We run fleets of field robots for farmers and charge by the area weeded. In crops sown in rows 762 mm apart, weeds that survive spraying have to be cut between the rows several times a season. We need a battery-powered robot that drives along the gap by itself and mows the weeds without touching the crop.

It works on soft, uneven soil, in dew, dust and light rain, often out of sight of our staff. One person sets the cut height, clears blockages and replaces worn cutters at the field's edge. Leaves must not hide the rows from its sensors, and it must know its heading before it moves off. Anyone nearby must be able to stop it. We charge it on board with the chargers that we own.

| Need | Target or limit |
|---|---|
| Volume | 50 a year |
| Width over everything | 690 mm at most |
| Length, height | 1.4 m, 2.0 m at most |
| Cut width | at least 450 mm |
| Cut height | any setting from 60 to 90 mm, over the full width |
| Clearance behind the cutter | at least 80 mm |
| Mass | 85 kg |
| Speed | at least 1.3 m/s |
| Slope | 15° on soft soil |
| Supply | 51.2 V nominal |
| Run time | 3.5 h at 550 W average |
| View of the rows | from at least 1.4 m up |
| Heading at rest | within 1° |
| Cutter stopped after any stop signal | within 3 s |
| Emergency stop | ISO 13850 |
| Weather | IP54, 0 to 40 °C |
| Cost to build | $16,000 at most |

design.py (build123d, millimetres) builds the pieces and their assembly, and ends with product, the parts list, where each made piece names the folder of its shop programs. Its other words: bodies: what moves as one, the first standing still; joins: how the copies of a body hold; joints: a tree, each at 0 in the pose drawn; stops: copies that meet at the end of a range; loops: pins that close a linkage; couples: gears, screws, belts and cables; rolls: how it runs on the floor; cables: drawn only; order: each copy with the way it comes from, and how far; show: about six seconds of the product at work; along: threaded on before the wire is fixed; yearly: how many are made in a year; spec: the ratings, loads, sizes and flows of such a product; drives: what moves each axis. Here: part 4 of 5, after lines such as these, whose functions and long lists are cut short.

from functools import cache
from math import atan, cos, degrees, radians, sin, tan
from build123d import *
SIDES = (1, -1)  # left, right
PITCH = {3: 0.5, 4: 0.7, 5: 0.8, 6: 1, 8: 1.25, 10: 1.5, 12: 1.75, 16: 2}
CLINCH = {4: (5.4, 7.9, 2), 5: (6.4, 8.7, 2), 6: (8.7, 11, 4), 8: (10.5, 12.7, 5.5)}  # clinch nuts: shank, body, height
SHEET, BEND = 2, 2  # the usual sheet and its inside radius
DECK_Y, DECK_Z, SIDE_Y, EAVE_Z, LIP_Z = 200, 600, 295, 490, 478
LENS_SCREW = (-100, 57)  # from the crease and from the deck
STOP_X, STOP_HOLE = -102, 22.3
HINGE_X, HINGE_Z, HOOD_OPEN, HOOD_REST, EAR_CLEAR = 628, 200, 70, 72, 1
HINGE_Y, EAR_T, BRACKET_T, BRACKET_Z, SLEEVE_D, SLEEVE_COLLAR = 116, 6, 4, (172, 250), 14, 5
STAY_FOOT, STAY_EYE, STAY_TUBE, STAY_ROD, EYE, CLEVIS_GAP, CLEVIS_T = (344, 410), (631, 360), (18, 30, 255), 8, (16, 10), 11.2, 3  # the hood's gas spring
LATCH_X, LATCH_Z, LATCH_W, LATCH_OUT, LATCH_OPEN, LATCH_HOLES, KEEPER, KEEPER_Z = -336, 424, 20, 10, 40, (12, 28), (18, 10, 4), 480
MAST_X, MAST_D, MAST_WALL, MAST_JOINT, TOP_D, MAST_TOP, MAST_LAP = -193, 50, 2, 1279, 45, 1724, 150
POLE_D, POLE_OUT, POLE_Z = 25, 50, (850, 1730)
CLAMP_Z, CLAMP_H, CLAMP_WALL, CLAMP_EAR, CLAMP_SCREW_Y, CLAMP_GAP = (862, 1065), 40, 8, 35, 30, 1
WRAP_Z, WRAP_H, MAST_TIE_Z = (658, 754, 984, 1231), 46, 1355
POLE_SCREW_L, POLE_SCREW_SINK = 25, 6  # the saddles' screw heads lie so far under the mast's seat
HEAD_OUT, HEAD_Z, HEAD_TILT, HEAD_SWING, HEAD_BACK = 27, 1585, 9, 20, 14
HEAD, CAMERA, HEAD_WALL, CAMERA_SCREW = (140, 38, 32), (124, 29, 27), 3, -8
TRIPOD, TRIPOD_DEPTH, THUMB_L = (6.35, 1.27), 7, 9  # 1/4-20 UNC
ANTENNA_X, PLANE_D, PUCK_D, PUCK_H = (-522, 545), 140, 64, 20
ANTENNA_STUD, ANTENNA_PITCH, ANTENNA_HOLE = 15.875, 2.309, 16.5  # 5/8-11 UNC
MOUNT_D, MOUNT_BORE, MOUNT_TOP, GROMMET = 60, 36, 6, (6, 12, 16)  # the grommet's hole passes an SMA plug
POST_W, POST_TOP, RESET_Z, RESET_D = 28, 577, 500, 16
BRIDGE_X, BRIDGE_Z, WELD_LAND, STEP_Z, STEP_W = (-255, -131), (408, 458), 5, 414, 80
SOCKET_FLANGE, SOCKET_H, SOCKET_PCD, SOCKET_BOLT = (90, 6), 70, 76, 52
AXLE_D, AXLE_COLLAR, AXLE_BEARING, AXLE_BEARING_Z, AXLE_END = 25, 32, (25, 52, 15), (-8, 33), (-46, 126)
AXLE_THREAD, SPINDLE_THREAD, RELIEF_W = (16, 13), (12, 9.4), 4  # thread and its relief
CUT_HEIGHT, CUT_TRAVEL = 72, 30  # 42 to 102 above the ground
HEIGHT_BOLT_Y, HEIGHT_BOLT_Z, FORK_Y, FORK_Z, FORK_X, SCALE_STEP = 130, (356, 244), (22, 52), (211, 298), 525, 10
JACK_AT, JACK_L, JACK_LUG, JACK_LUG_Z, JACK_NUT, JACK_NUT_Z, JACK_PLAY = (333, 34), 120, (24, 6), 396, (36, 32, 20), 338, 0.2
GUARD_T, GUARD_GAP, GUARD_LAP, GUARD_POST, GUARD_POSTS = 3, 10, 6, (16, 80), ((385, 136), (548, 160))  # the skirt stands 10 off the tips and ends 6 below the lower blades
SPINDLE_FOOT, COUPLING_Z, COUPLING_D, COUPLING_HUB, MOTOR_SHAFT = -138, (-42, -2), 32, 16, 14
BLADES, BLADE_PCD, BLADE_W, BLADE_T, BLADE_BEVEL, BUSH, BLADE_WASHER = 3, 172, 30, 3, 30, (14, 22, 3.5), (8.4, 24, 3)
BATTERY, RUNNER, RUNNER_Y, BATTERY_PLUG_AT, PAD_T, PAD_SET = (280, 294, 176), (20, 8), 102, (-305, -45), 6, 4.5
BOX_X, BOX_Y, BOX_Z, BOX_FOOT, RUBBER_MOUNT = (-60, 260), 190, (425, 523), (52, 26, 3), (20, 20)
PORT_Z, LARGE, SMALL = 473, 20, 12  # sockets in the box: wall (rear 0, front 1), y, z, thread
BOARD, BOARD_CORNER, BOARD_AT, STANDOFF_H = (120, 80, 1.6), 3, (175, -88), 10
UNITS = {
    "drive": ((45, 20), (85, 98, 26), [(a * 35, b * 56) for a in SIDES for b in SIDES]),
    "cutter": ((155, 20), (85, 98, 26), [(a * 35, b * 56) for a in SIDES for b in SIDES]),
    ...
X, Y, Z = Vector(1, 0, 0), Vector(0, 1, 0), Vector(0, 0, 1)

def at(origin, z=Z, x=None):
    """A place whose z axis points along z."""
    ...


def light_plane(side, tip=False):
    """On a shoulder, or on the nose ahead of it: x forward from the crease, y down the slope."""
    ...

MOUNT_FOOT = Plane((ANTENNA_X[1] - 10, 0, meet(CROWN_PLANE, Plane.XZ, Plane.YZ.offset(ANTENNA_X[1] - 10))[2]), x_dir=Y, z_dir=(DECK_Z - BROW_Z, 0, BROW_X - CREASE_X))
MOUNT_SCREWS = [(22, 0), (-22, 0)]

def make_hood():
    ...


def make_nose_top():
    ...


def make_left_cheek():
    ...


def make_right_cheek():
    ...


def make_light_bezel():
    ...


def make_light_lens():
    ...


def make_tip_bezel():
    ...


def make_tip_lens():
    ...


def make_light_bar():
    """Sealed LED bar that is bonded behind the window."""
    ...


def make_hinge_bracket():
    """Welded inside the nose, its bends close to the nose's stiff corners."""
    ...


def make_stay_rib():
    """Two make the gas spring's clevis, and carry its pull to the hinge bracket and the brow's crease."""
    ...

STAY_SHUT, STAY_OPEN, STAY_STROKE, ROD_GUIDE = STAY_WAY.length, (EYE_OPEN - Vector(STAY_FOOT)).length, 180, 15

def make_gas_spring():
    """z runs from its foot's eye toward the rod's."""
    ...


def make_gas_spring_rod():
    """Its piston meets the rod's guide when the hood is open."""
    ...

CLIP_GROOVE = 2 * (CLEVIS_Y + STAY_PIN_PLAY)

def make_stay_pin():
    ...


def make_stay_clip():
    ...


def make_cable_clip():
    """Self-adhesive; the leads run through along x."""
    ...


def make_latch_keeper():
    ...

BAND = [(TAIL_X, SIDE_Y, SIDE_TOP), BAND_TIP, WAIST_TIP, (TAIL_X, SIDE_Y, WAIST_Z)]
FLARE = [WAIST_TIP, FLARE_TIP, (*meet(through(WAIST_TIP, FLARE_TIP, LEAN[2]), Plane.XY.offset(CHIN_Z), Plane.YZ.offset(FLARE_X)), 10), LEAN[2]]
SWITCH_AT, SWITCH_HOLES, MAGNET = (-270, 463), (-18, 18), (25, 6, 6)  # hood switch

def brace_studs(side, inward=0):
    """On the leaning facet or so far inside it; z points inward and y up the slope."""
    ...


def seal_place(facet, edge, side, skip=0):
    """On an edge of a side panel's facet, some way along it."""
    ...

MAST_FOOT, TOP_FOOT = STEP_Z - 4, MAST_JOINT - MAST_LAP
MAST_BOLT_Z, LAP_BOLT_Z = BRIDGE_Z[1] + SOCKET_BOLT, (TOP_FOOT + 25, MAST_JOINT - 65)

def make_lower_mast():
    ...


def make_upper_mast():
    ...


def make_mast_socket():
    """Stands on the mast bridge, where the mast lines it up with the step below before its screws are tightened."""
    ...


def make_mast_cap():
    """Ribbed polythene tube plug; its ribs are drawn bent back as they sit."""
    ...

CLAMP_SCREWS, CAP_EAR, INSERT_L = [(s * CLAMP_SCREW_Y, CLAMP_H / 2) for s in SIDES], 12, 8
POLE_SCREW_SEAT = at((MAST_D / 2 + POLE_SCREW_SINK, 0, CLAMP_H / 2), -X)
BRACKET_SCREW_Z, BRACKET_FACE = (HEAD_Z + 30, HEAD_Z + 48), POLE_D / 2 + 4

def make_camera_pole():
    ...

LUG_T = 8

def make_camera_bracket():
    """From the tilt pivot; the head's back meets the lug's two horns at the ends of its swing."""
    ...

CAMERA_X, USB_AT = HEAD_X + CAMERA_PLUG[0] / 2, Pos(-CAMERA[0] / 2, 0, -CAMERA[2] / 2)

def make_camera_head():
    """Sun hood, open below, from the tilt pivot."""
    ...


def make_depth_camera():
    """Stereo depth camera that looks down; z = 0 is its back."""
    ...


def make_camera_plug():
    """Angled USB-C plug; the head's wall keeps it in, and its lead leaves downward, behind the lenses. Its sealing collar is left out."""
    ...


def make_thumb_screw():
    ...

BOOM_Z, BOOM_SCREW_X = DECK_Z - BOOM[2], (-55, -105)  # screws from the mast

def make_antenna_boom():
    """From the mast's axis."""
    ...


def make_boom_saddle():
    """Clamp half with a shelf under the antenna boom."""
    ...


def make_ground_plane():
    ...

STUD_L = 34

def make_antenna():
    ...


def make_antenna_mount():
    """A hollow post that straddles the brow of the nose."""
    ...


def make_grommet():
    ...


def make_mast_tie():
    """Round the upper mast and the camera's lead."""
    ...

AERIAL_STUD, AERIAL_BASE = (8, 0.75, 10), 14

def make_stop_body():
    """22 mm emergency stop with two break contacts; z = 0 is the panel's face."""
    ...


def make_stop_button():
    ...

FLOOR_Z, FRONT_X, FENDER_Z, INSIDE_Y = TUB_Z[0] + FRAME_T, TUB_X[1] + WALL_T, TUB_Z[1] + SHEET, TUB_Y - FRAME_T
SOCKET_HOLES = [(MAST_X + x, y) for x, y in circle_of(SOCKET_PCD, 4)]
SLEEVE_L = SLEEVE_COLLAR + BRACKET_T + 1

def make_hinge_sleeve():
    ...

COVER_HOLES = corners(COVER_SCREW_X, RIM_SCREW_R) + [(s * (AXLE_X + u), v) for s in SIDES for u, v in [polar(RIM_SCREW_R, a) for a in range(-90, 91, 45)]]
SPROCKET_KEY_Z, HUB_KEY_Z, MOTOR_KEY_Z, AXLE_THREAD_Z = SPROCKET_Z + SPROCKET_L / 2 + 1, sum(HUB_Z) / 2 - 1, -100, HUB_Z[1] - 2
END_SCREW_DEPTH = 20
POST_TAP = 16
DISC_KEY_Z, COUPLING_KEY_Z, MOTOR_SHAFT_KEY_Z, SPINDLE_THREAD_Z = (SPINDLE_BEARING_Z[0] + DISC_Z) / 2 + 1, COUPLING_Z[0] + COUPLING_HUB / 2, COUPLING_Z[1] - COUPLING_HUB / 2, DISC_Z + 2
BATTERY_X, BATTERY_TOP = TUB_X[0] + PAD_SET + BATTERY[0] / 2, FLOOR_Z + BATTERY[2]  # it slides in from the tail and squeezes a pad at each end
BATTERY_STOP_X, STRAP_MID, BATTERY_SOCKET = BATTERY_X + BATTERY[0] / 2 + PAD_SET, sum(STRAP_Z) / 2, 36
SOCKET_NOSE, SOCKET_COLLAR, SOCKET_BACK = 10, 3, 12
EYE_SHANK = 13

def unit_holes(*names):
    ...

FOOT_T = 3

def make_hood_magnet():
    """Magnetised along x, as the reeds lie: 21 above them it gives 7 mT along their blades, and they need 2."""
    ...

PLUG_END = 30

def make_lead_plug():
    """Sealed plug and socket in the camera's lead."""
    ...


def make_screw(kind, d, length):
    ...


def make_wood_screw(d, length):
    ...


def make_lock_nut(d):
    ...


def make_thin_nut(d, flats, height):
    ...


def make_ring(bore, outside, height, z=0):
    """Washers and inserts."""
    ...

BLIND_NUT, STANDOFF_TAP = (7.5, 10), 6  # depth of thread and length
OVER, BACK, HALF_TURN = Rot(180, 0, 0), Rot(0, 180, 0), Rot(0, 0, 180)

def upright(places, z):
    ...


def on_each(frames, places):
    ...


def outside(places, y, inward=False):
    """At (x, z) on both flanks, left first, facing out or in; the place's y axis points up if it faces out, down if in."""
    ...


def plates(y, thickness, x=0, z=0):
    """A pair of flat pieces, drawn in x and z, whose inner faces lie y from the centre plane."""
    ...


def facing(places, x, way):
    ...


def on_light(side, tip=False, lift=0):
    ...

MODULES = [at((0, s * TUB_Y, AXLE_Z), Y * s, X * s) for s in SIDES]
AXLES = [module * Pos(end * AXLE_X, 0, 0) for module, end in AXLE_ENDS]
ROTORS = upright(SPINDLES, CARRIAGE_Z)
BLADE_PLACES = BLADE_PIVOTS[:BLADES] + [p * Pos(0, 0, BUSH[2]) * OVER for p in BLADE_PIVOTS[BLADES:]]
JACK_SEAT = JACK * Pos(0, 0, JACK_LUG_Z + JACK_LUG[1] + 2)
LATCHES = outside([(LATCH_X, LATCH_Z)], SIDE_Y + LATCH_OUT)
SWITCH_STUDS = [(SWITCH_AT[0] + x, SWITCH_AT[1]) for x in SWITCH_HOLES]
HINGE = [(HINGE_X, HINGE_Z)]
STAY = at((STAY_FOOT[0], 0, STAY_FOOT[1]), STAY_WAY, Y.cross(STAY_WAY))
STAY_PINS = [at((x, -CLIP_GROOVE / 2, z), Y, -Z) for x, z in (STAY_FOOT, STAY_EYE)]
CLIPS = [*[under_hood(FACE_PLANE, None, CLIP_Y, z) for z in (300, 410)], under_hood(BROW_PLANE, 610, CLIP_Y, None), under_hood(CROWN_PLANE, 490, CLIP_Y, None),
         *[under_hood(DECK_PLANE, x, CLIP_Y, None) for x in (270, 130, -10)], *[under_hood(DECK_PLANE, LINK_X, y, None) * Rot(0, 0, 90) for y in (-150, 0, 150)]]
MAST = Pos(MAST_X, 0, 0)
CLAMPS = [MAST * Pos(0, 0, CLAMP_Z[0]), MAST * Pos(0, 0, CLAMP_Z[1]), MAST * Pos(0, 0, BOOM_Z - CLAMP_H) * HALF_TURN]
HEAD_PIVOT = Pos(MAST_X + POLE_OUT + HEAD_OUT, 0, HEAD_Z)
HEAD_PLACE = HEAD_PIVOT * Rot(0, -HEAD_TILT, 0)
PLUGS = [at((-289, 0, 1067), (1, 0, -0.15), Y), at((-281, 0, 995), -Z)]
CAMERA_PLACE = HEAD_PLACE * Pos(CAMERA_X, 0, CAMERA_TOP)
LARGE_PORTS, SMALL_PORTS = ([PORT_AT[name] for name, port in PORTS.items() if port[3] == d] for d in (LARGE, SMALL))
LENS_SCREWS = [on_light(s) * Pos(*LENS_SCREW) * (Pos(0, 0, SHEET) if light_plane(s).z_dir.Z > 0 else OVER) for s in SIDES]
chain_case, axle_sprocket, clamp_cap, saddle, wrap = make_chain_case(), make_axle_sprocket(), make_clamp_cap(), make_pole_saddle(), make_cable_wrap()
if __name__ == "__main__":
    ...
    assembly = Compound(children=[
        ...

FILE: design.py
        *[p * make_lock_nut(4) for p in outside(SWITCH_STUDS, SIDE_Y - SHEET - FOOT_T, inward=True)[:2]],  # Switch nut

        Location() * make_hood(),  # Hood-1
        Location() * make_nose_top(),  # Nose top-1

        Location() * make_left_cheek(),  # Left cheek-1
        Location() * make_right_cheek(),  # Right cheek-1
        Location() * make_hinge_bracket(),  # Hinge bracket-1
        *[Pos(LATCH_X, s * SIDE_Y, KEEPER_Z) * Rot(0, 0, 90 - 90 * s) * make_latch_keeper() for s in SIDES],  # Latch keeper
        *[p * make_hinge_sleeve() for p in outside(HINGE, HINGE_Y)],  # Hinge sleeve
        *[p * make_ring(8.4, 24, 2) for p in outside(HINGE, HINGE_Y + SLEEVE_L)],  # Hinge washer
        *[p * make_screw("ISO4762", 8, 30) for p in outside(HINGE, HINGE_Y - EAR_T, inward=True)],  # Hinge bolt
        *[p * make_lock_nut(8) for p in outside(HINGE, HINGE_Y + SLEEVE_L + 2)],  # Hinge nut
        *[p * make_stay_rib() for p in plates(CLEVIS_GAP / 2, CLEVIS_T)],  # Stay rib
        STAY * make_gas_spring(),  # Gas spring-1
        STAY * make_gas_spring_rod(),  # Gas spring rod-1
        *[p * make_stay_pin() for p in STAY_PINS],  # Stay pin
        *[p * Pos(0, 0, CLIP_GROOVE) * make_stay_clip() for p in STAY_PINS],  # Stay clip
        *[p * make_cable_clip() for p in CLIPS],  # Cable clip
        *[on_light(s) * make_light_bezel() for s in SIDES],  # Light bezel
        *[on_light(s) * make_light_lens() for s in SIDES],  # Light lens
        *[on_light(s, tip=True) * make_tip_bezel() for s in SIDES],  # Tip bezel
        *[on_light(s, tip=True) * make_tip_lens() for s in SIDES],  # Tip lens
        *[on_light(s, lift=-2 * SHEET) * make_light_bar() for s in SIDES],  # Light bar
        *[p * make_screw("ISO7380", 4, 8) for p in LENS_SCREWS],  # Lens screw
        at((SWITCH_AT[0], SIDE_Y - SHEET, (LIP_Z + EAVE_Z) / 2), -Y) * make_hood_magnet(),  # Hood magnet-1
        Pos(STOP_X, 0, DECK_Z) * make_stop_body(),  # Stop switch-1
        Pos(STOP_X, 0, DECK_Z) * make_stop_button(),  # Stop button-1
        Pos(STOP_X, 0, DECK_Z - SHEET) * OVER * make_thin_nut(22, 27, 6),  # Stop switch nut-1
        Location(MOUNT_FOOT) * make_grommet(),  # Grommet-1
        Location() * make_antenna_mount(),  # Antenna mount-1
        *[Location(-MOUNT_FOOT) * Pos(*p) * make_ring(4, 5, INSERT_L, -INSERT_L) for p in MOUNT_SCREWS],  # Mount insert
        *[Location(-MOUNT_FOOT) * Pos(*p, SHEET) * make_screw("ISO7380", 4, 8) for p in MOUNT_SCREWS],  # Mount screw
        *[Pos(x, 0, DECK_Z) * make_ground_plane() for x in ANTENNA_X],  # Ground plane
        *[Pos(x, 0, DECK_Z + SHEET) * make_antenna() for x in ANTENNA_X],  # Antenna
        *[Pos(x, 0, z) * OVER * make_thin_nut(ANTENNA_STUD, 22, 8) for x, z in zip(ANTENNA_X, (BOOM_Z, DECK_Z - MOUNT_TOP))],  # Antenna nut

        MAST * Pos(0, 0, BRIDGE_Z[1]) * make_mast_socket(),  # Mast socket-1
        *[p * make_screw("ISO4762", 6, 14) for p in upright(SOCKET_HOLES, BRIDGE_Z[1] + SOCKET_FLANGE[1])],  # Socket screw
        MAST * Pos(0, 0, MAST_FOOT) * make_lower_mast(),  # Lower mast-1
        at((MAST_X, -MAST_D / 2 - 6, MAST_BOLT_Z), -Y) * make_screw("ISO4762", 6, 70),  # Mast bolt-1
        at((MAST_X, MAST_D / 2 + 6, MAST_BOLT_Z), Y) * make_lock_nut(6),  # Mast nut-1
        MAST * Pos(0, 0, TOP_FOOT) * make_upper_mast(),  # Upper mast-1
        *[at((MAST_X, -MAST_D / 2, z), -Y) * make_screw("ISO7380", 5, 60) for z in LAP_BOLT_Z],  # Lap bolt
        *[at((MAST_X, MAST_D / 2, z), Y) * make_lock_nut(5) for z in LAP_BOLT_Z],  # Lap nut
        MAST * Pos(0, 0, MAST_TOP) * make_mast_cap(),  # Mast cap-1
        *[p * HALF_TURN * clamp_cap for p in CLAMPS],  # Clamp cap
        CLAMPS[0] * saddle,  # Lower saddle-1
        CLAMPS[1] * saddle,  # Upper saddle-1
        CLAMPS[2] * make_boom_saddle(),  # Boom saddle-1
        *[p * make_ring(4, 5, INSERT_L, -INSERT_L) for p in on_each(CLAMPS, facing(CLAMP_SCREWS, CLAMP_GAP / 2, -1))],  # Clamp insert
        *[p * make_screw("ISO4762", 4, 20) for p in on_each(CLAMPS, facing(CLAMP_SCREWS, -CAP_EAR, -1))],  # Clamp screw
        MAST * Pos(0, 0, BOOM_Z) * make_antenna_boom(),  # Antenna boom-1
        *[MAST * Pos(x, 0, BOOM_Z) * make_ring(5, 6, INSERT_L, -INSERT_L) for x in BOOM_SCREW_X],  # Boom insert
        *[MAST * Pos(x, 0, DECK_Z) * make_ring(5.3, 10, 1) for x in BOOM_SCREW_X],  # Boom washer
        *[MAST * Pos(x, 0, DECK_Z + 1) * make_screw("ISO7380", 5, 30) for x in BOOM_SCREW_X],  # Boom screw
        MAST * Pos(POLE_OUT, 0, POLE_Z[0]) * make_camera_pole(),  # Camera pole-1
        *[p * POLE_SCREW_SEAT * make_wood_screw(4, POLE_SCREW_L) for p in CLAMPS[:2]],  # Pole screw
        HEAD_PIVOT * make_camera_bracket(),  # Camera bracket-1
        *[at((MAST_X + POLE_OUT + BRACKET_FACE, 0, z), X) * make_wood_screw(4, POLE_SCREW_L) for z in BRACKET_SCREW_Z],  # Bracket screw
        HEAD_PLACE * make_camera_head(),  # Camera head-1
        CAMERA_PLACE * make_depth_camera(),  # Depth camera-1
        CAMERA_PLACE * USB_AT * make_camera_plug(),  # Camera plug-1
        HEAD_PLACE * Pos(CAMERA_X + CAMERA_SCREW, 0, HEAD[2] / 2) * make_thumb_screw(),  # Thumb screw-1
        *[HEAD_PIVOT * p * make_ring(5.3, 10, 1) for p in outside([(0, 0)], LUG_T)],  # Tilt washer
        HEAD_PIVOT * at((0, -LUG_T - 1, 0), -Y) * make_screw("ISO4762", 5, 25),  # Tilt screw-1
        HEAD_PIVOT * at((0, LUG_T + 1, 0), Y) * make_lock_nut(5),  # Tilt nut-1
        *[MAST * Pos(0, 0, z) * wrap for z in WRAP_Z],  # Cable wrap
        MAST * Pos(0, 0, MAST_TIE_Z) * make_mast_tie(),  # Mast tie-1
        *[p * make_lead_plug() for p in PLUGS],  # Lead plug
    ])


# ---------------------------------------------------------------- the product
SHELL_WHITE, FRAME_GREY, PLATED = "#e4e6ea paint", "#b4b6b8 paint", "zinc steel"
ALLOY, BAR, TOUGH = "aluminium 5052-H32", "aluminium 6061-T6", "alloy steel 42CrMo4"
UP, DOWN, AHEAD, ASTERN = [0, 0, 1], [0, 0, -1], [1, 0, 0], [-1, 0, 0]
FLANKS, CORNERS = ("left", "right"), ("left rear", "left front", "right rear", "right front")


def made(material, finish, *names, **more):
    return {name: {"folder": name.lower().replace(" ", "_"), "material": material, "finish": finish, **more} for name in names}


def bought(what, *names, **more):
    return {name: {"bought": what, **more} for name in names}


def plated(what, *names):
    return bought(what, *names, finish=PLATED)


def thread(male, d, pitch, start, end, x=0, y=0):
    return {"male": male, "d": d, "pitch": pitch, "from": [x, y, start], "to": [x, y, end]}


def socket_threads(d):
    return [thread(True, d, 1.5, 0, -SOCKET_BACK), thread(True, d, 1.5, SOCKET_COLLAR, SOCKET_COLLAR + SOCKET_NOSE)]


def batch(name, count, k=0):
    """The k-th lot of so many copies."""
    return [f"{name}-{k * count + i + 1}" for i in range(count)]


def nth(k, *names):
    return [f"{name}-{k + 1}" for name in names]


def put(copies, way=None, travel=50, **more):
    return {"put": [copies] if isinstance(copies, str) else copies, **({"from": way, "travel": travel} if way else {}), **more}


def aside(name, steps, way=None, travel=50, **more):
    return [{"group": name, "steps": steps}, put("@" + name, way, travel, **more)]


def out(k):
    """Outward and inward on the left (0) or the right (1)."""
    return [0, SIDES[k], 0], [0, -SIDES[k], 0]


def joined(how, copies, to):
    return [[copy, to, how] for copy in copies]


GEARMOTOR = "48 V 500 W brushless gear motor 30:1, right-angle, 25 mm hollow shaft, with 1 Nm spring-applied brake, hand release and Hall sensors, IP65"
CUTTER_MOTOR = "48 V 480 W brushless motor, 80 mm flange, 3500 rpm, Hall sensors, IP65"
WHEEL, LATCH, STOP = "wheel 13 x 5.00-6, lugged tyre mounted on a four-hole rim", "adjustable over-centre draw latch, stainless", "emergency stop switch 22 mm, latching, two break contacts, 24 V 5 A"
GAS_SPRING = "gas spring 8/18, 180 stroke, 80 N, with eyes; locks at full stroke"  # carries 16 of the shut hood's 20 Nm
pieces = {
    **made(ALLOY, FRAME_GREY, "Tub", "Front wall", "Rear wall", "Mast step", "Aerial post", "Battery stop", "Hinge ear", "Stay lug", "Jack lug"),
    **made(BAR, FRAME_GREY, "Cross member", "Hinge boom", "Hinge strut", "Hinge bar"),
    **made(ALLOY, SHELL_WHITE, "Hood", "Nose top", "Left cheek", "Right cheek", "Hinge bracket", "Stay rib", "Latch keeper", "Left side", "Right side"),
    **made(ALLOY, "#6f6f68 paint", "Left fender", "Right fender"),
    **made(ALLOY, "aluminium", "Belly plate", "Debris strip", "Flap strip", "Chain cover", "Cutter carriage", "Carriage gusset", "Fan bracket", "Ground plane"),
    **made(ALLOY, "#232426 paint", "Cutter guard", "Electronics box", "Box foot", "Box lid"),
    **made(BAR, "black anodised aluminium", "Chain case"),
    **made(BAR, "anodised aluminium", "Bearing housing", "Spindle housing", "Mast socket"),
    **made("aluminium 7075-T6", "anodised aluminium", "Wheel hub"),
    **made(TOUGH, PLATED, "Axle", "Drive shaft", "Spindle", "Blade bush"),
    **made("free-cutting steel 11SMnPb30", PLATED, "Axle spacer", "Sprocket spacer", "Spindle spacer", "Disc hub", "Hinge sleeve"),
    **made("structural steel S355", "black paint", "Cutter disc", "Skid"),
    **made("mild steel S235", "black paint", "Battery strap"),
    **made("wear steel 450 HB", "blackened steel", "Blade"),
    **made("acetal (POM)", "white plastic", "Jack nut"),
    **made("rubber EPDM", "black rubber", "Debris flap", "Light bezel", "Tip bezel"),
    **made("rubber EPDM", "#55565c rubber", "Mud flap"),
    **made("foam", "black foam", "Battery pad", "Strap pad", "Lid gasket"),
    **made("PC", "#c6c8d4 plastic", "Light lens", "Tip lens"),
    **made("aluminium 6063-T6", "#e8c23c paint", "Lower mast"),
    **made("aluminium 6063-T6", "#f67c2a paint", "Upper mast"),
    **made("ash", "ash", "Camera pole", "Antenna boom"),
    **made("PETG", "#1767e0 plastic", "Clamp cap", "Boom saddle"),
    "Lower saddle": {"folder": "pole_saddle", "material": "PETG", "finish": "#5b34a6 plastic"},
    "Upper saddle": {"folder": "pole_saddle", "material": "PETG", "finish": "white plastic"},
    **made("PETG", "#3fb873 plastic", "Camera head"),
    **made("PETG", "#2c2220 plastic", "Camera bracket"),
    **made("PETG", "#c8202a plastic", "Antenna mount"),
    **made("FR4", "green", "Safety board"),

    **bought(GEARMOTOR, "Gearmotor", material="aluminium", finish="aluminium", grams=5100),
    **bought(GEARMOTOR, "Gearmotor output", material="steel", finish="steel", grams=500),
    **bought(CUTTER_MOTOR, "Cutter motor", material="aluminium", finish="black anodised aluminium", grams=1700),
    **bought(CUTTER_MOTOR, "Cutter motor shaft", material="steel", finish="steel", grams=85),
    **bought(WHEEL, "Tyre", material="rubber NR", finish="#26221f rubber", grams=1750),
    **bought(WHEEL, "Rim", material="steel", finish="#9d9891 paint", grams=950),
    **bought("roller chain 08B-1, 44 links", "Chain", material="steel", finish="blackened steel", grams=385),
    **bought("sprocket 08B-1, 15 teeth, 25 mm keyed bore", "Axle sprocket", material="steel", finish="steel"),
    **bought("double single sprocket 08B-1, 15 teeth, 25 mm keyed bore", "Drive sprocket", material="steel", finish="steel"),
    **bought("jaw coupling hub 32, 14 mm keyed bore", "Jaw coupling", material="aluminium", finish="aluminium",
             threads=[{"male": False, "d": 4, "pitch": PITCH[4], "from": [0, -COUPLING_D / 2, COUPLING_HUB / 2], "to": [0, -MOTOR_SHAFT / 2, COUPLING_HUB / 2]}]),
    **bought("jaw coupling spider 32, 92 Shore A", "Coupling spider", material="TPU", finish="yellow plastic"),
    **bought("star knob 50 with M10 x 120 stud", "Jack screw", material="stainless steel 304", finish="black plastic", grams=110, threads=[thread(True, 10, PITCH[10], 0, -JACK_L)]),
    **bought("hexagon spacer M8 x 80, 16 across flats", "Guard post", material="aluminium", finish="anodised aluminium", threads=[thread(False, 8, PITCH[8], 0, POST_TAP), thread(False, 8, PITCH[8], GUARD_POST[1], GUARD_POST[1] - POST_TAP)]),
    **bought("safety edge 22 x 20 on its rail, mitred to order, two break contacts 24 V 0.5 A, IP65", "Safety edge", material="rubber EPDM", finish="black rubber", grams=290),
    **bought("eye bolt DIN 580 M8", "Tow eye", material="steel", finish=PLATED, threads=[thread(True, 8, PITCH[8], 0, -EYE_SHANK)]),
    **bought("rubber blanking plug 32", "Cover plug", material="rubber NBR", finish="black rubber"),
    **bought("BEARING 6205", "Axle bearing inner", "Axle bearing outer"),
    **bought("BEARING 6903", "Drive bearing inner", "Drive bearing outer"),
    **bought("BEARING 6203", "Spindle bearing inner", "Spindle bearing outer"),
    **bought("double-lip shaft seal 32 x 52 x 7 NBR", "Axle seal", material="rubber NBR", finish="black rubber"),
    **bought("double-lip shaft seal 25 x 40 x 7 NBR", "Spindle seal", material="rubber NBR", finish="black rubber"),
    **bought("ORING 62x2", "Housing ring", material="rubber NBR"),
    **bought("internal circlip DIN 472 52 x 2", "Axle circlip", material="spring steel", finish="blackened steel", flexible=True),
    **bought("internal circlip DIN 472 40 x 1.75", "Spindle circlip", material="spring steel", finish="blackened steel", flexible=True),
    **bought("parallel key DIN 6885 A 8 x 7 x 22", "Sprocket key", "Hub key", material="steel C45", finish="steel"),
    **bought("parallel key DIN 6885 A 8 x 7 x 50", "Gearmotor key", material="steel C45", finish="steel"),
    **bought("parallel key DIN 6885 A 5 x 5 x 16", "Disc key", material="steel C45", finish="steel"),
    **bought("parallel key DIN 6885 A 5 x 5 x 12", "Coupling key", material="steel C45", finish="steel"),
    **bought("lithium iron phosphate battery 51.2 V 40 Ah, 120 A peak, with protection board, thermistors and fused charge port, IP65", "Battery", material="ABS", finish="#26282c plastic", grams=15500,
             threads=[thread(True, BATTERY_SOCKET, 2, BATTERY[2], BATTERY[2] + SOCKET_NOSE, BATTERY_PLUG_AT[0] - BATTERY_X, BATTERY_PLUG_AT[1])]),
    **bought("keyed battery plug M36, 60 V 80 A with charge contacts, IP67", "Battery plug", material="PA6", finish="black plastic", grams=90, threads=[thread(False, BATTERY_SOCKET, 2, 0, SOCKET_NOSE + 0.5)]),
    **bought("fuse holder with 63 A 125 V DC fuse, 22 x 58, IP65", "Main fuse", material="PA6", finish="black plastic", grams=110),
    **bought("battery isolator switch 60 V 150 A, IP67", "Isolator", material="PA6", finish="white plastic", grams=160),
    **bought("capped charge socket 60 V 20 A, IP67", "Charge socket", material="PA6", finish="black plastic", grams=50),
    **bought("two-channel brushless motor controller 72 V 2 x 35 A, CAN, brake outputs; set to coast or to short its motors on loss of supply", "Motor controller", material="aluminium", finish="black anodised aluminium", grams=340),
    **bought("sealed contactor 60 V 150 A, 12 V coil, with mirror contact and switched precharge", "Contactor", material="PA6", finish="black plastic", grams=220),
    **bought("fuse block 70 V, four separately fed ways, with negative bus", "Fuse block", material="PA6", finish="black plastic", grams=130),
    **bought("DC converter 48 V to 12 V 10 A", "Converter", material="aluminium", finish="aluminium", grams=190),
    **bought("fanless vision computer 12 V 25 W, with CAN, Wi-Fi and cellular radio", "Computer", material="aluminium", finish="dark grey paint", grams=620),
    **bought("two-antenna RTK satellite receiver with inertial unit, 5 V 2 W", "Satellite receiver", material="aluminium", finish="blue paint", grams=100),
    **bought("finned heat sink 200 x 220 x 23, 0.1 K/W with its fan", "Heat sink", material="aluminium", finish="black anodised aluminium"),
    **bought("fan 120 x 25, 12 V 6 W, IP68", "Fan", material="PA6", finish="black plastic", grams=170),
    **bought("wire finger guard 120", "Fan guard", material="stainless steel 304", finish="stainless steel"),
    **bought("bulkhead rod aerial for Wi-Fi and cellular radio", "Radio aerial", material="ASA", finish="light grey plastic", grams=20, threads=[thread(True, *AERIAL_STUD[:2], 0, -AERIAL_STUD[2])]),
    **bought("panel nut M8 x 0.75", "Aerial nut", material="brass", finish="brass", threads=[thread(False, *AERIAL_STUD[:2], 0, 3)]),
    **bought("push button 16 mm, one make contact, 24 V 2 A, IP67", "Reset button", material="PA6", finish="blue plastic", grams=15, threads=[thread(True, RESET_D, 1, 0, -12)]),
    **bought("panel nut M16 x 1", "Reset nut", material="PA6", finish="black plastic", threads=[thread(False, RESET_D, 1, 0, 3)]),
    **bought("angled USB-C plug with sealing collar, made for the camera, IP65 when plugged in", "Camera plug", material="PA6", finish="black plastic"),
    **bought("stereo depth camera 124 x 29 x 27, USB 5 V 3 W, IP65 with its sealed plug", "Depth camera", material="aluminium", finish="dark grey paint", grams=130, threads=[thread(False, *TRIPOD, 0, -TRIPOD_DEPTH, CAMERA_SCREW)]),
    **bought("multi-band satellite antenna, 5/8-11 UNC stud", "Antenna", material="ASA", finish="#3c424c plastic", grams=130, threads=[thread(True, ANTENNA_STUD, ANTENNA_PITCH, 0, -STUD_L)]),
    **bought("thin nut 5/8-11 UNC", "Antenna nut", material="stainless steel 304", finish="stainless steel", threads=[thread(False, ANTENNA_STUD, ANTENNA_PITCH, 0, 8)]),
    **bought("sealed LED light bar 12 V 6 W", "Light bar", material="PC", finish="white plastic", grams=70, threads=[thread(False, 4, PITCH[4], -SHEET, 2 * SHEET, *LENS_SCREW)]),
    **bought(STOP, "Stop switch", material="PA6", finish="#e9b42c plastic", grams=35, threads=[thread(True, 22, 1.5, 0, -14)]),
    **bought(STOP, "Stop button", material="PA6", finish="#e0302a plastic", grams=12),
    **bought("panel nut M22 x 1.5", "Stop switch nut", material="PA6", finish="black plastic", threads=[thread(False, 22, 1.5, 0, 6)]),
    **bought("safety reed switch, two contacts 24 V 0.5 A, flange mounted", "Hood switch", material="PA6", finish="black plastic"),
    **bought("sealed in-line plug and socket, IP67", "Lead plug", material="PA6", finish="black plastic", grams=25),
    **bought(LATCH, "Latch base", material="stainless steel 304", finish="stainless steel", grams=25, threads=[thread(False, 4, PITCH[4], -LATCH_OUT, 6 - LATCH_OUT, 0, y) for y in LATCH_HOLES]),
    **bought(LATCH, "Latch lever", material="stainless steel 304", finish="stainless steel", grams=25),
    **bought(GAS_SPRING, "Gas spring", material="steel", finish="black paint", grams=135),
    **bought(GAS_SPRING, "Gas spring rod", material="steel", finish="chrome", grams=105),
    **bought("grooved clevis pin 8 x 22", "Stay pin", material="stainless steel 304", finish="stainless steel"),
    **bought("DIN6799 6", "Stay clip"),
    **bought("clip-on sponge rubber edge seal, cut to length", "Top seal", "Band seal", "Cheek seal", "Shelf trim", material="rubber EPDM", finish="black rubber"),
    **bought("self-adhesive cable clip 20 x 20", "Cable clip", material="PA6", finish="black plastic"),
    **bought("cable tie 4.8 x 200", "Cable tie", material="PA6", finish="black plastic", flexible=True),
    **bought("cable tie 4.8 x 200, white", "Mast tie", material="PA6", finish="white plastic", flexible=True),
    **bought("adhesive vinyl tape 46 mm", "Cable wrap", material="PVC", finish="#e3262c plastic"),
    **bought("ribbed tube plug 45 mm", "Mast cap", material="LDPE", finish="white plastic"),
    **bought("rubber mount 20 x 20, M6 stud and socket", "Rubber mount", material="rubber NR", finish="black rubber", grams=20, threads=[thread(True, 6, 1, 0, -10), thread(False, 6, 1, RUBBER_MOUNT[1], RUBBER_MOUNT[1] - 10)]),
    **bought("thumb screw 1/4-20 UNC x 9", "Thumb screw", material="PA6", finish="white plastic", threads=[thread(True, *TRIPOD, 0, -THUMB_L)]),
    **bought("slit rubber grommet 6 x 12 x 2", "Grommet", material="rubber EPDM", finish="black rubber"),
    **bought("keyed bulkhead socket M20, 63 A, IP67, with leads", "Large socket", material="PA6", finish="black plastic", grams=22, threads=socket_threads(LARGE)),
    **bought("keyed bulkhead socket M12, IP67, with leads: signal, USB or coaxial", "Small socket", material="PA6", finish="black plastic", grams=8, threads=socket_threads(SMALL)),
    **bought("keyed cable plug M20, 63 A, IP67, with cord grip", "Large plug", material="PA6", finish="black plastic", grams=28, threads=[thread(False, LARGE, 1.5, 0, SOCKET_NOSE + 0.5)]),
    **bought("keyed cable plug M12, IP67, with cord grip", "Small plug", material="PA6", finish="black plastic", grams=10, threads=[thread(False, SMALL, 1.5, 0, SOCKET_NOSE + 0.5)]),
    **bought("lock nut M20 x 1.5", "Large socket nut", material="PA6", finish="black plastic", threads=[thread(False, LARGE, 1.5, 0, 5)]),
    **bought("lock nut M12 x 1.5", "Small socket nut", material="PA6", finish="black plastic", threads=[thread(False, SMALL, 1.5, 0, 5)]),
    **bought("bar magnet NdFeB 25 x 6 x 6, magnetised lengthwise", "Hood magnet", material="steel", finish="nickel"),
    **bought("CLINCH M6", "Tub nut", "Shelf nut", "Wall nut", "Strap nut", "Fan bracket nut"),
    **bought("self-clinching nut M8", "Eye nut", material="steel", finish=PLATED, threads=[thread(False, 8, PITCH[8], -0.9, CLINCH[8][2])]),
    **bought("CLINCH M4", "Panel nut"),
    **bought("blind self-clinching nut M4", "Lid nut", material="steel", finish=PLATED, threads=[thread(False, 4, PITCH[4], -0.9, BLIND_NUT[0])]),
    **bought("blind self-clinching standoff M3 x 10", "Standoff", material="steel", finish=PLATED, threads=[thread(False, 3, PITCH[3], STANDOFF_H, STANDOFF_H - STANDOFF_TAP)]),
    **bought("STUD M5x20", "Debris flap stud"), **bought("STUD M5x16", "Brace stud"), **bought("STUD M5x12", "Side stud"), **bought("STUD M4x12", "Unit stud", "Sink stud", "Switch stud"),
    **bought("diamond locating pin 6 p6 x 20, head 5.95 x 10, hardened", "Diamond pin", material="steel", finish="steel"),
    **bought("ISO2338 6x20", "Gearmotor dowel"), **bought("ISO4026 M4x8", "Coupling screw"),
    **bought("INSERT M5x8", "Boom insert"), **bought("INSERT M4x8", "Clamp insert", "Mount insert"),
    **plated("ISO7380 M8x12", "Belly screw"), **plated("ISO7380 M8x16", "Case screw", "Post screw"), **plated("ISO7380 M8x20", "End screw"), **plated("ISO7380 M8x25", "Blade bolt"),
    **plated("ISO7380 M6x12", "Box screw", "Fender screw", "Strap screw", "Wall screw"), **plated("ISO7380 M6x16", "Skid bolt"),
    **plated("ISO7380 M5x12", "Cover screw", "Side screw", "Rail screw"), **plated("ISO7380 M5x16", "Flap screw"), **plated("ISO7380 M5x20", "Jack nut screw"), **plated("ISO7380 M5x30", "Boom screw"), **plated("ISO7380 M5x60", "Lap bolt"),
    **plated("ISO7380 M4x8", "Latch screw", "Panel screw", "Lens screw", "Lid screw", "Mount screw"), **plated("ISO7380 M4x35", "Fan screw"),
    **plated("ISO4762 M10x30", "Wheel stud"), **plated("ISO4762 M8x20", "Housing screw"), **plated("ISO4762 M8x30", "Hinge bolt"),
    **plated("ISO4762 M6x14", "Disc screw", "Socket screw"), **plated("ISO4762 M6x25", "Gearmotor screw"), **plated("ISO4762 M6x35", "Motor bolt"), **plated("ISO4762 M6x70", "Mast bolt"),
    **plated("ISO4762 M4x20", "Clamp screw"), **plated("ISO4762 M5x25", "Tilt screw"), **plated("ISO4762 M3x6", "Board screw"), **plated("ISO4017 M6x20", "Height bolt"),
    **bought("WOOD 4x25", "Pole screw", "Bracket screw", finish="stainless steel"),
    **plated("ISO7040 M16", "Hub nut"), **plated("ISO7040 M12", "Spindle nut"), **plated("ISO7040 M10", "Wheel nut", "Jack lock nut"), **plated("ISO7040 M8", "Blade nut", "Hinge nut"), **plated("ISO7040 M6", "Motor nut", "Mast nut", "Skid nut"),
    **plated("ISO7040 M5", "Debris flap nut", "Side nut", "Flap nut", "Lap nut", "Tilt nut", "Brace nut", "Rail nut"), **plated("ISO10511 M4", "Unit nut", "Switch nut", "Sink nut", "Fan nut"),
    **bought("heavy washer DIN 7349, 17 x 40 x 6", "Hub washer", material="steel", finish=PLATED),
    **plated("ISO7089 M12", "Spindle washer"), **plated("ISO7089 M10", "Jack washer"), **plated("ISO7089 M8", "Case washer"), **plated("ISO7089 M5", "Boom washer", "Tilt washer"),
    **bought("large washer ISO 7093, 8.4 x 24 x 2", "Hinge washer", material="steel", finish=PLATED),
    **bought("large washer ISO 7093, 6.4 x 18 x 1.6", "Height washer", "Height spacer", material="steel", finish=PLATED),
    **bought("large washer ISO 7093, 5.3 x 15 x 1.2", "Brace washer", material="steel", finish=PLATED),
    **bought("thick washer DIN 6340, 8.4 x 24 x 3", "Blade washer", material="steel", finish=PLATED),
    **bought("shaft end washer 8.4 x 32 x 2.5", "End washer", material="steel", finish=PLATED),
}
# Screws without a lock nut go in with medium thread locker, which also seals the holes that run through into the chain cases.
pieces["Axle"]["threads"] = [thread(True, 16, PITCH[16], AXLE_THREAD_Z + RELIEF_W, AXLE_END[1]), thread(False, 8, PITCH[8], AXLE_END[0], AXLE_END[0] + END_SCREW_DEPTH)]
pieces["Spindle"]["threads"] = [thread(True, 12, PITCH[12], SPINDLE_THREAD_Z - RELIEF_W, SPINDLE_FOOT)]
pieces["Jack nut"]["threads"] = [thread(False, 10, PITCH[10], -JACK_NUT[2] / 2, JACK_NUT[2] / 2)]

HOOD_METAL = ["Hood-1", "Nose top-1", "Left cheek-1", "Right cheek-1", "Hinge bracket-1", *batch("Stay rib", 2), *batch("Latch keeper", 2)]
bodies = {
    "chassis": ["Tub-1"],
    "hood": [*HOOD_METAL, *[c for k in (0, 1) for c in nth(k, "Light bezel", "Light lens", "Tip bezel", "Tip lens", "Light bar", "Lens screw", "Mount insert", "Mount screw")],
             *nth(0, "Hood magnet", "Stop switch", "Stop switch nut", "Stop button", "Antenna mount", "Grommet"), *nth(1, "Ground plane", "Antenna", "Antenna nut", "Stay pin", "Stay clip"), *batch("Cable clip", len(CLIPS))],  # the stop button's stroke is left out
    "stay": ["Gas spring-1"],
    "stay rod": ["Gas spring rod-1"],
    "camera": nth(0, "Camera head", "Depth camera", "Camera plug", "Thumb screw"),
    "carriage": [*nth(0, "Cutter carriage", "Jack nut", "Cutter guard", "Safety edge"), *batch("Motor bolt", 8), *batch("Motor nut", 8), *batch("Post screw", 8),
                 *[c for name in ("Spindle bearing outer", "Guard post", "Skid bolt", "Skid nut", "Rail screw", "Rail nut") for c in batch(name, 4)],
                 *[c for k in (0, 1) for c in nth(k, "Carriage gusset", "Jack nut screw", "Skid", "Spindle housing", "Spindle circlip", "Spindle seal", "Cutter motor")]],
    "height screw": nth(0, "Jack screw", "Jack lock nut"),
}
UNIT_STUDS = len(unit_holes(*UNITS))
joins = [
    *joined("weld", nth(0, "Front wall", "Rear wall", "Battery stop", "Cross member"), "Tub-1"), *joined("weld", nth(0, "Mast step", "Aerial post"), "Rear wall-1"),  # TIG, 5356 wire
    *joined("weld", nth(0, "Cross member", "Hinge boom", "Hinge strut", "Jack lug"), "Front wall-1"),
    *joined("weld", ["Hinge strut-1", "Hinge bar-1", *batch("Stay lug", 2)], "Hinge boom-1"), *joined("weld", batch("Hinge ear", 2), "Hinge bar-1"),
    *joined("weld", ["Nose top-1", "Left cheek-1", "Right cheek-1", *batch("Latch keeper", 2)], "Hood-1"), *joined("weld", ["Left cheek-1", "Right cheek-1", "Hinge bracket-1", *batch("Stay rib", 2)], "Nose top-1"),  # TIG, dressed
    *joined("weld", batch("Stay rib", 2), "Hinge bracket-1"), *joined("weld", batch("Carriage gusset", 2), "Cutter carriage-1"), *joined("weld", batch("Box foot", 4), "Electronics box-1"),
    *joined("press", batch("Tub nut", 8) + batch("Strap nut", 2) + batch("Eye nut", 2), "Tub-1"), *joined("press", batch("Shelf nut", 4), "Rear wall-1"), *joined("press", batch("Fan bracket nut", 4), "Fan bracket-1"),
    *joined("press", batch("Wall nut", 4) + batch("Debris flap stud", 3), "Front wall-1"), *joined("press", batch("Panel nut", 6), "Battery strap-1"),
    *joined("press", batch("Unit stud", UNIT_STUDS) + batch("Sink stud", 4) + batch("Standoff", 4) + batch("Lid nut", 6), "Electronics box-1"),
    *joined("press", batch("Side stud", 2) + batch("Brace stud", 3) + batch("Switch stud", 2), "Left side-1"), *joined("press", batch("Side stud", 2, 1) + batch("Brace stud", 3, 1), "Right side-1"),
    *joined("press", batch("Clamp insert", 2), "Lower saddle-1"), *joined("press", batch("Clamp insert", 2, 1), "Upper saddle-1"),  # these knurled inserts are melted in
    *joined("press", batch("Clamp insert", 2, 2) + batch("Boom insert", 2), "Boom saddle-1"), *joined("press", batch("Mount insert", 2), "Antenna mount-1"),
    ["Mast cap-1", "Upper mast-1", "press"], ["Grommet-1", "Nose top-1", "snap"], *joined("glue", batch("Cable wrap", 4), "Lower mast-1"),
    *joined("glue", batch("Height spacer", 4), "Front wall-1"), ["Battery pad-1", "Battery stop-1", "glue"], ["Strap pad-1", "Battery strap-1", "glue"], ["Lid gasket-1", "Box lid-1", "glue"], ["Hood magnet-1", "Hood-1", "glue"],
    *joined("glue", batch("Cable clip", len(CLIPS))[:4], "Nose top-1"), *joined("glue", batch("Cable clip", len(CLIPS))[4:], "Hood-1"),
    *joined("tie", batch("Cable tie", 2), "Hinge boom-1"), ["Mast tie-1", "Upper mast-1", "tie"], *joined("clamp", batch("Shelf trim", 2), "Rear wall-1"), *[[*nth(k, "Stay clip", "Stay pin"), "snap"] for k in (0, 1)],
]
GAS_PAIR, JACK_TURN = ["Gas spring-1", "Gas spring rod-1"], 360 * CUT_TRAVEL / PITCH[10]
joints = [
    {"name": "hood", "type": "hinge", "on": "chassis", "moves": "hood", "at": [HINGE_X, 0, HINGE_Z], "axis": [0, 1, 0], "range": [0, HOOD_OPEN], "after": {"left latch": LATCH_OPEN, "right latch": LATCH_OPEN}, "holds_by": GAS_PAIR},
    {"name": "stay", "type": "hinge", "on": "chassis", "moves": "stay", "at": STAY.position, "axis": [0, 1, 0]},
    {"name": "stay stroke", "type": "slide", "on": "stay", "moves": "stay rod", "at": STAY.position, "axis": STAY.z_axis.direction, "range": [STAY_OPEN - STAY_SHUT - STAY_STROKE, STAY_OPEN - STAY_SHUT]},
    {"name": "camera tilt", "type": "hinge", "on": "chassis", "moves": "camera", "at": HEAD_PIVOT.position, "axis": [0, 1, 0], "range": [-HEAD_SWING, HEAD_SWING], "holds_by": ["Camera bracket-1", "Camera head-1"]},
    {"name": "cut height", "type": "slide", "on": "chassis", "moves": "carriage", "at": [FRONT_X, 0, HEIGHT_BOLT_Z[0]], "axis": UP, "range": [-CUT_TRAVEL, CUT_TRAVEL], "holds_by": ["Height washer-1", "Cutter carriage-1"]},
    {"name": "height screw", "type": "hinge", "on": "chassis", "moves": "height screw", "at": JACK_SEAT.position, "axis": DOWN, "range": [-JACK_TURN, JACK_TURN], "holds_by": ["Jack screw-1", "Jack nut-1"]},
]
stops = [
    {"joint": "hood", "at": 0, "between": ["Hood-1", "Top seal-1"]}, {"joint": "hood", "at": HOOD_OPEN, "between": GAS_PAIR},
    *[{"joint": "camera tilt", "at": s * HEAD_SWING, "between": ["Camera head-1", "Camera bracket-1"]} for s in SIDES],
    *[{"joint": "cut height", "at": s * CUT_TRAVEL, "between": ["Cutter carriage-1", "Height bolt-1"]} for s in SIDES],
]
couples, drives = [{"follows": "cut height", "drive": "height screw", "ratio": PITCH[10] / 360, "between": ["Jack nut-1", "Jack screw-1"]}], []
for k, flank in enumerate(FLANKS):
    side, cheek = f"{flank.title()} side-1", f"{flank.title()} cheek-1"
    bodies[f"{flank} latch"] = nth(k, "Latch lever")
    bodies[f"{flank} drive"] = [*nth(k, "Drive shaft", "Gearmotor output", "Drive bearing inner", "Drive sprocket", "Gearmotor key"), *nth(4 + k, "Sprocket key", "Sprocket spacer")]
    bodies[f"{flank} cutter"] = [*nth(k, "Spindle", "Spindle spacer", "Coupling spider", "Cutter motor shaft", "Disc key", "Disc hub", "Spindle washer", "Spindle nut", "Cutter disc"),
                                 *[c for name in ("Spindle bearing inner", "Jaw coupling", "Coupling key", "Coupling screw") for c in batch(name, 2, k)],
                                 *[c for name in ("Disc screw", "Blade bush", "Blade washer", "Blade bolt", "Blade nut") for c in batch(name, 3, k)]]
    joints += [
        {"name": f"{flank} latch", "type": "hinge", "on": "chassis", "moves": f"{flank} latch", "at": LATCHES[k].position, "axis": [-SIDES[k], 0, 0], "range": [0, LATCH_OPEN], "holds_by": nth(k, "Latch base", "Latch lever")},
        {"name": f"{flank} drive", "type": "hinge", "on": "chassis", "moves": f"{flank} drive", "at": MODULES[k].position, "axis": [0, 1, 0]},
        {"name": f"{flank} cutter", "type": "hinge", "on": "carriage", "moves": f"{flank} cutter", "at": ROTORS[k].position, "axis": [0, 0, -SIDES[k]]},  # inner edges sweep rearward
    ]
    drives += [
        {"joint": f"{flank} drive", "by": nth(k, "Gearmotor", "Gearmotor output"), "rated": 41, "peak": 100, "speed": 520, "brake": True},  # the motor's 1.6 Nm (500 W at 3000 rpm) and 4 Nm x 30 x 0.85; 1.5 m/s
        {"joint": f"{flank} cutter", "by": nth(k, "Cutter motor", "Cutter motor shaft"), "rated": 1.3, "peak": 3.2, "speed": 21000},  # 3500 rpm; 48 m/s at the tips
    ]
    joins += [
        *joined("press", nth(k, "Gearmotor dowel", "Diamond pin"), f"Chain case-{k + 1}"), *joined("snap", batch("Cover plug", 2, k), f"Chain cover-{k + 1}"), [*nth(k, "Drive bearing inner", "Drive shaft"), "press"],
        *joined("press", batch("Spindle bearing outer", 2, k) + nth(k, "Spindle seal"), f"Spindle housing-{k + 1}"), *joined("press", batch("Spindle bearing inner", 2, k), f"Spindle-{k + 1}"),
        [*nth(k, "Spindle circlip", "Spindle housing"), "snap"], *joined("clamp", nth(k, "Top seal", "Band seal", "Cheek seal"), side),
        *joined("glue", nth(k, "Light bezel", "Light lens", "Light bar"), "Hood-1"), *joined("glue", nth(k, "Tip bezel", "Tip lens"), cheek),  # acrylic foam tape
    ]
for k, corner in enumerate(CORNERS):
    wheel = f"{corner} wheel"
    bodies[wheel] = [*nth(k, "Axle", "Axle spacer", "Sprocket spacer", "Sprocket key", "Axle sprocket", "End washer", "End screw", "Hub key", "Wheel hub", "Hub washer", "Hub nut", "Rim", "Tyre"),
                     *batch("Axle bearing inner", 2, k), *batch("Wheel stud", 4, k), *batch("Wheel nut", 4, k)]
    joints.append({"name": wheel, "type": "hinge", "on": "chassis", "moves": wheel, "at": AXLES[k].position, "axis": [0, 1, 0]})
    couples.append({"follows": wheel, "drive": f"{FLANKS[k // 2]} drive", "between": [f"Axle sprocket-{k + 1}", f"Drive sprocket-{k // 2 + 1}"], "belt": f"Chain-{k + 1}"})
    joins += [*joined("press", batch("Axle bearing outer", 2, k) + nth(k, "Axle seal"), f"Bearing housing-{k + 1}"), *joined("press", batch("Axle bearing inner", 2, k), f"Axle-{k + 1}"), [*nth(k, "Axle circlip", "Bearing housing"), "snap"]]
for k, place in enumerate(PLUGS):  # they dangle on their leads, each taken as a slack ball joint
    bodies[f"plug {k + 1}"] = nth(k, "Lead plug")
    joints.append({"name": f"plug {k + 1}", "type": "ball", "on": "chassis", "moves": f"plug {k + 1}", "at": (place * Pos(0, 0, -PLUG_END)).position, "axis": place.z_axis.direction, "slack": True})

for k, place in enumerate(BLADE_PLACES):  # flung out by the disc's speed, they swing back from a stone
    bodies[f"blade {k + 1}"] = nth(k, "Blade")
    joints.append({"name": f"blade {k + 1}", "type": "hinge", "on": f"{FLANKS[k // BLADES]} cutter", "moves": f"blade {k + 1}", "at": place.position, "axis": UP, "holds_by": "load"})


def cartridge(k):
    away, inward = out(k // 2)
    return aside(f"{CORNERS[k]} cartridge", [
        put(nth(k, "Bearing housing")), put(nth(2 * k, "Axle bearing outer", "Axle bearing inner"), away, 80), put(nth(k, "Axle spacer"), away, 70), put(nth(2 * k + 1, "Axle bearing outer", "Axle bearing inner"), away),
        put(nth(k, "Axle circlip"), away), put(nth(k, "Axle seal"), away), put(nth(k, "Axle"), away, 120), put(nth(k, "Sprocket spacer"), inward), put(nth(k, "Sprocket key", "Hub key"), DOWN, 50),
        put(nth(k, "Housing ring"), inward, 60)], away, 70)


def drive_module(k):
    away, inward = out(k)
    return aside(f"{FLANKS[k]} drive module", [
        put(nth(k, "Chain case")), *cartridge(2 * k), *cartridge(2 * k + 1), put(batch("Housing screw", 8, k), away, 130),
        *[put(batch(name, 2, k), inward) for name in ("Axle sprocket", "End washer", "End screw")],
        *aside(f"{FLANKS[k]} drive shaft", [put(nth(k, "Drive shaft")), put(nth(k, "Drive bearing outer", "Drive bearing inner"), away, 20), put(nth(4 + k, "Sprocket key"), UP), put(nth(k, "Drive sprocket"), inward, 130),
                                            put(nth(4 + k, "Sprocket spacer"), inward, 110), put(nth(k, "Gearmotor key"), UP)], inward, 60),
        put(batch("Chain", 2, k), in_place="threaded"), put(nth(k, "Gearmotor dowel", "Diamond pin"), inward), put(nth(k, "Chain cover"), inward, 100), put(batch("Cover screw", len(COVER_HOLES), k), inward, 100),
        put(batch("Cover plug", 2, k), inward), put(nth(k, "Gearmotor", "Gearmotor output"), inward, 100), put(batch("Gearmotor screw", 4, k), inward, 110)], DOWN, 200)


def wheel_steps(k):
    away, inward = out(k // 2)
    return [*aside(f"{CORNERS[k]} hub", [put(nth(k, "Wheel hub")), put(batch("Wheel stud", 4, k), inward)], away, 90), put(nth(k, "Hub washer"), away), put(nth(k, "Hub nut"), away),
            put(nth(k, "Rim", "Tyre"), away, 130), put(batch("Wheel nut", 4, k), away, 80)]


def coupling_hub(k, way):
    return [put(nth(k, "Coupling key"), [0, 1, 0]), put(nth(k, "Jaw coupling"), way), put(nth(k, "Coupling screw"), [0, -1, 0])]


def spindle_steps(k):
    return [
        *aside(f"{FLANKS[k]} spindle", [
            put(nth(k, "Spindle housing")), put(nth(k, "Spindle seal"), DOWN), put(nth(2 * k, "Spindle bearing outer", "Spindle bearing inner"), UP, 120), put(nth(k, "Spindle spacer"), UP, 110),
            put(nth(2 * k + 1, "Spindle bearing outer", "Spindle bearing inner"), UP, 80), put(nth(k, "Spindle circlip"), UP, 70),
            *aside(f"{FLANKS[k]} spindle shaft", [put(nth(k, "Spindle")), *coupling_hub(2 * k, UP), put(nth(k, "Coupling spider"), UP)], UP, 160), put(nth(k, "Disc key"), path=[[0, 3.2, 0], [0, 0, -60]])], UP, 260),
        *aside(f"{FLANKS[k]} cutter motor", [put(nth(k, "Cutter motor", "Cutter motor shaft")), *coupling_hub(2 * k + 1, DOWN)], UP, 260),
        put(batch("Motor bolt", 4, k), UP, 250), put(batch("Motor nut", 4, k), DOWN, 150)]


def disc_steps(k):
    blade_side, nut_side = (DOWN, UP)[::SIDES[k]]
    return [put(nth(k, "Disc hub"), DOWN, 60), put(nth(k, "Spindle washer"), DOWN), put(nth(k, "Spindle nut"), DOWN),
            *aside(f"{FLANKS[k]} disc", [put(nth(k, "Cutter disc")), *[put(batch(name, 3, k), blade_side) for name in ("Blade washer", "Blade", "Blade bush", "Blade bolt")], put(batch("Blade nut", 3, k), nut_side)], DOWN, 70),
            put(batch("Disc screw", 3, k), DOWN)]


def side_steps(k):
    away, inward = out(k)
    switch = [put(batch("Switch stud", 2), away), put("Hood switch-1", inward), put(batch("Switch nut", 2), inward)] if k == 0 else []
    slant = list(brace_studs(SIDES[k])[0].z_axis.direction)
    edge_way = [list(seal_place(facet, edge, SIDES[k]).y_axis.direction) for facet, edge in ((BAND, 0), (BAND, 1), (FLARE, 0))]
    return [
        put(f"{FLANKS[k].title()} fender-1", UP, 100), put(batch("Fender screw", 2, k), UP),
        *aside(f"{FLANKS[k]} side", [
            put(f"{FLANKS[k].title()} side-1"), put(batch("Side stud", 2, k), away), put(batch("Brace stud", 3, k), [-v for v in slant]), *switch, *[put(nth(k, name), way) for name, way in zip(("Top seal", "Band seal", "Cheek seal"), edge_way)],
            put(nth(k, "Mud flap"), away), put(nth(k, "Flap strip"), away), put(batch("Flap screw", 2, k), away), put(batch("Flap nut", 2, k), inward)], away, 150),
        put(batch("Side screw", 2, k), away), put(batch("Side nut", 4, k), inward),
        *[step for name in ("Brace washer", "Brace nut") for step in (put(batch(name, 3, k)[:2], path=[[20 * v for v in slant], [-100, 0, 0]]), put(batch(name, 3, k)[2], slant, 30))]]


def light_steps(k):
    long, tip = [list(n if n.Z > 0 else -n) for n in (light_plane(SIDES[k]).z_dir, light_plane(SIDES[k], tip=True).z_dir)]
    return [put(nth(k, "Light bezel"), long), put(nth(k, "Light lens"), long), put(nth(k, "Tip bezel"), tip), put(nth(k, "Tip lens"), tip), put(nth(k, "Light bar"), [-v for v in long]), put(nth(k, "Lens screw"), long)]


def both_flanks(name, count, inward=False, travel=50):
    return [put(batch(name, count, k), out(k)[inward], travel) for k in (0, 1)]


def port_steps(part, inward=False):
    """Sockets, their nuts or their plugs, at the box's rear wall and then at its front wall."""
    named = [(f"{size} {part}-{k + 1}", place) for size, places in (("Large", LARGE_PORTS), ("Small", SMALL_PORTS)) for k, place in enumerate(places)]
    return [put([copy for copy, place in named if place.z_axis.direction.X * way > 0], [-way if inward else way, 0, 0], 14) for way in (-1, 1)]


CROWN_UP, HEAD_UP = list(MOUNT_FOOT.z_dir), list(HEAD_PLACE.z_axis.direction)
order = [
    put("Tub-1"), put(batch("Tub nut", 8), DOWN, 250), put(batch("Strap nut", 2) + batch("Eye nut", 2), AHEAD),
    *aside("mast bridge", [put("Rear wall-1"), put(batch("Shelf nut", 4), DOWN, 60), put("Mast step-1", DOWN), put("Aerial post-1", ASTERN)], UP, 100), put("Battery stop-1", UP, 140),
    *aside("front wall", [put("Front wall-1"), put(batch("Wall nut", 4), ASTERN), put(batch("Debris flap stud", 3), AHEAD)], AHEAD), put("Cross member-1", UP),
    put("Jack lug-1", AHEAD), put("Hinge boom-1", AHEAD), put("Hinge strut-1", DOWN, 100), put(batch("Stay lug", 2), UP, 60), put("Hinge bar-1", AHEAD), *both_flanks("Hinge ear", 1),
    put("Debris flap-1", ASTERN, 20), put("Debris strip-1", ASTERN, 20), put(batch("Debris flap nut", 3), ASTERN, 20),
    *[step for k in (0, 1) for step in (*drive_module(k), put(batch("Case washer", 4, k), UP, 200), put(batch("Case screw", 4, k), UP, 200))], put("Belly plate-1", DOWN, 120), put(batch("Belly screw", 8), DOWN),
    put("Mast socket-1", UP), put(batch("Socket screw", 4), UP, 90), put(batch("Shelf trim", 2), path=[[0, 0, -20], [-250, 0, 0]]), put("Battery pad-1", ASTERN, 320),
    put([*batch("Radio aerial", 2), "Reset button-1"], ASTERN, 150), put([*batch("Aerial nut", 2), "Reset nut-1"], AHEAD, 26),
    *aside("fan", [put("Fan bracket-1"), *both_flanks("Fan bracket nut", 2, inward=True), put("Fan-1", DOWN, 80), put("Fan guard-1", DOWN, 60), put(batch("Fan screw", 4), UP), put(batch("Fan nut", 4), DOWN)], UP, 120), *both_flanks("Wall screw", 2),
    put(batch("Height spacer", 4), AHEAD), put("Jack washer-1", UP), put("Jack screw-1", UP, 130), put("Jack washer-2", DOWN, 115), put("Jack lock nut-1", DOWN, 115), put("Jack nut-1", DOWN, 70),
    *aside("carriage", [put("Cutter carriage-1"), put(batch("Carriage gusset", 2), UP, 220), put(batch("Guard post", 4), DOWN), put(batch("Post screw", 4), UP, 150)], DOWN, 320),
    put(batch("Jack nut screw", 2), out(0)[0]), put(batch("Height washer", 4), AHEAD), put(batch("Height bolt", 4), AHEAD), *spindle_steps(0), *spindle_steps(1),
    *aside("guard", [put("Cutter guard-1"), *both_flanks("Skid", 1), *both_flanks("Skid bolt", 2, inward=True), *both_flanks("Skid nut", 2),
                     put("Safety edge-1", UP), put(batch("Rail screw", 4), UP), put(batch("Rail nut", 4), DOWN)], DOWN, 100),
    put(batch("Post screw", 4, 1), DOWN, 70), *disc_steps(1), *disc_steps(0), *side_steps(0), *side_steps(1), *[step for k in range(4) for step in wheel_steps(k)],
    put("Battery-1", ASTERN, 360), put("Battery plug-1", UP),
    *aside("strap", [put("Battery strap-1"), put(batch("Panel nut", 6), AHEAD), put("Strap pad-1", AHEAD), put(nth(0, "Isolator", "Charge socket", "Main fuse"), ASTERN), put(batch("Panel screw", 6), ASTERN, 70)], ASTERN, 100),
    put(batch("Strap screw", 2) + batch("Tow eye", 2), ASTERN, 80), put(batch("Rubber mount", 4), UP, 100),
    *aside("electronics", [
        put("Electronics box-1"), put(batch("Unit stud", UNIT_STUDS) + batch("Standoff", 4), DOWN), put(batch("Sink stud", 4), UP, 110), *both_flanks("Lid nut", 3, inward=True), put(batch("Box foot", 4), DOWN),
        put("Heat sink-1", DOWN), put(batch("Sink nut", 4), DOWN), put([*batch("Motor controller", 2), *batch("Contactor", 2), *nth(0, "Fuse block", "Converter", "Computer", "Satellite receiver")], UP, 110),
        put(batch("Unit nut", UNIT_STUDS), UP, 110), put("Safety board-1", UP, 110), put(batch("Board screw", 4), UP, 110), *port_steps("socket"), *port_steps("socket nut", inward=True)], UP, 100),
    put(batch("Box screw", 4), UP, 110), put(GAS_PAIR, UP, 100), put("Stay pin-1", out(1)[0], 180), put("Stay clip-1", UP), put(batch("Cable tie", 2), in_place="tied"),
    *aside("lid", [put("Box lid-1"), put("Lid gasket-1", DOWN)], UP), *both_flanks("Lid screw", 3), *port_steps("plug"),
    put("Lower mast-1", UP, 140), put("Mast bolt-1", out(1)[0], 90), put("Mast nut-1", out(0)[0]),
    *aside("boom", [put("Boom saddle-1"), put(batch("Clamp insert", 2, 2), AHEAD), put(batch("Boom insert", 2), UP), put("Antenna boom-1", UP), put(batch("Boom washer", 2), UP), put(batch("Boom screw", 2), UP),
                    put("Ground plane-1", UP), put("Antenna-1", UP), put("Antenna nut-1", DOWN)], path=[[-30, 0, 0], [0, 0, 70], [-100, 0, 0]]),
    put("Clamp cap-3", AHEAD), put(batch("Clamp screw", 2, 2), AHEAD),
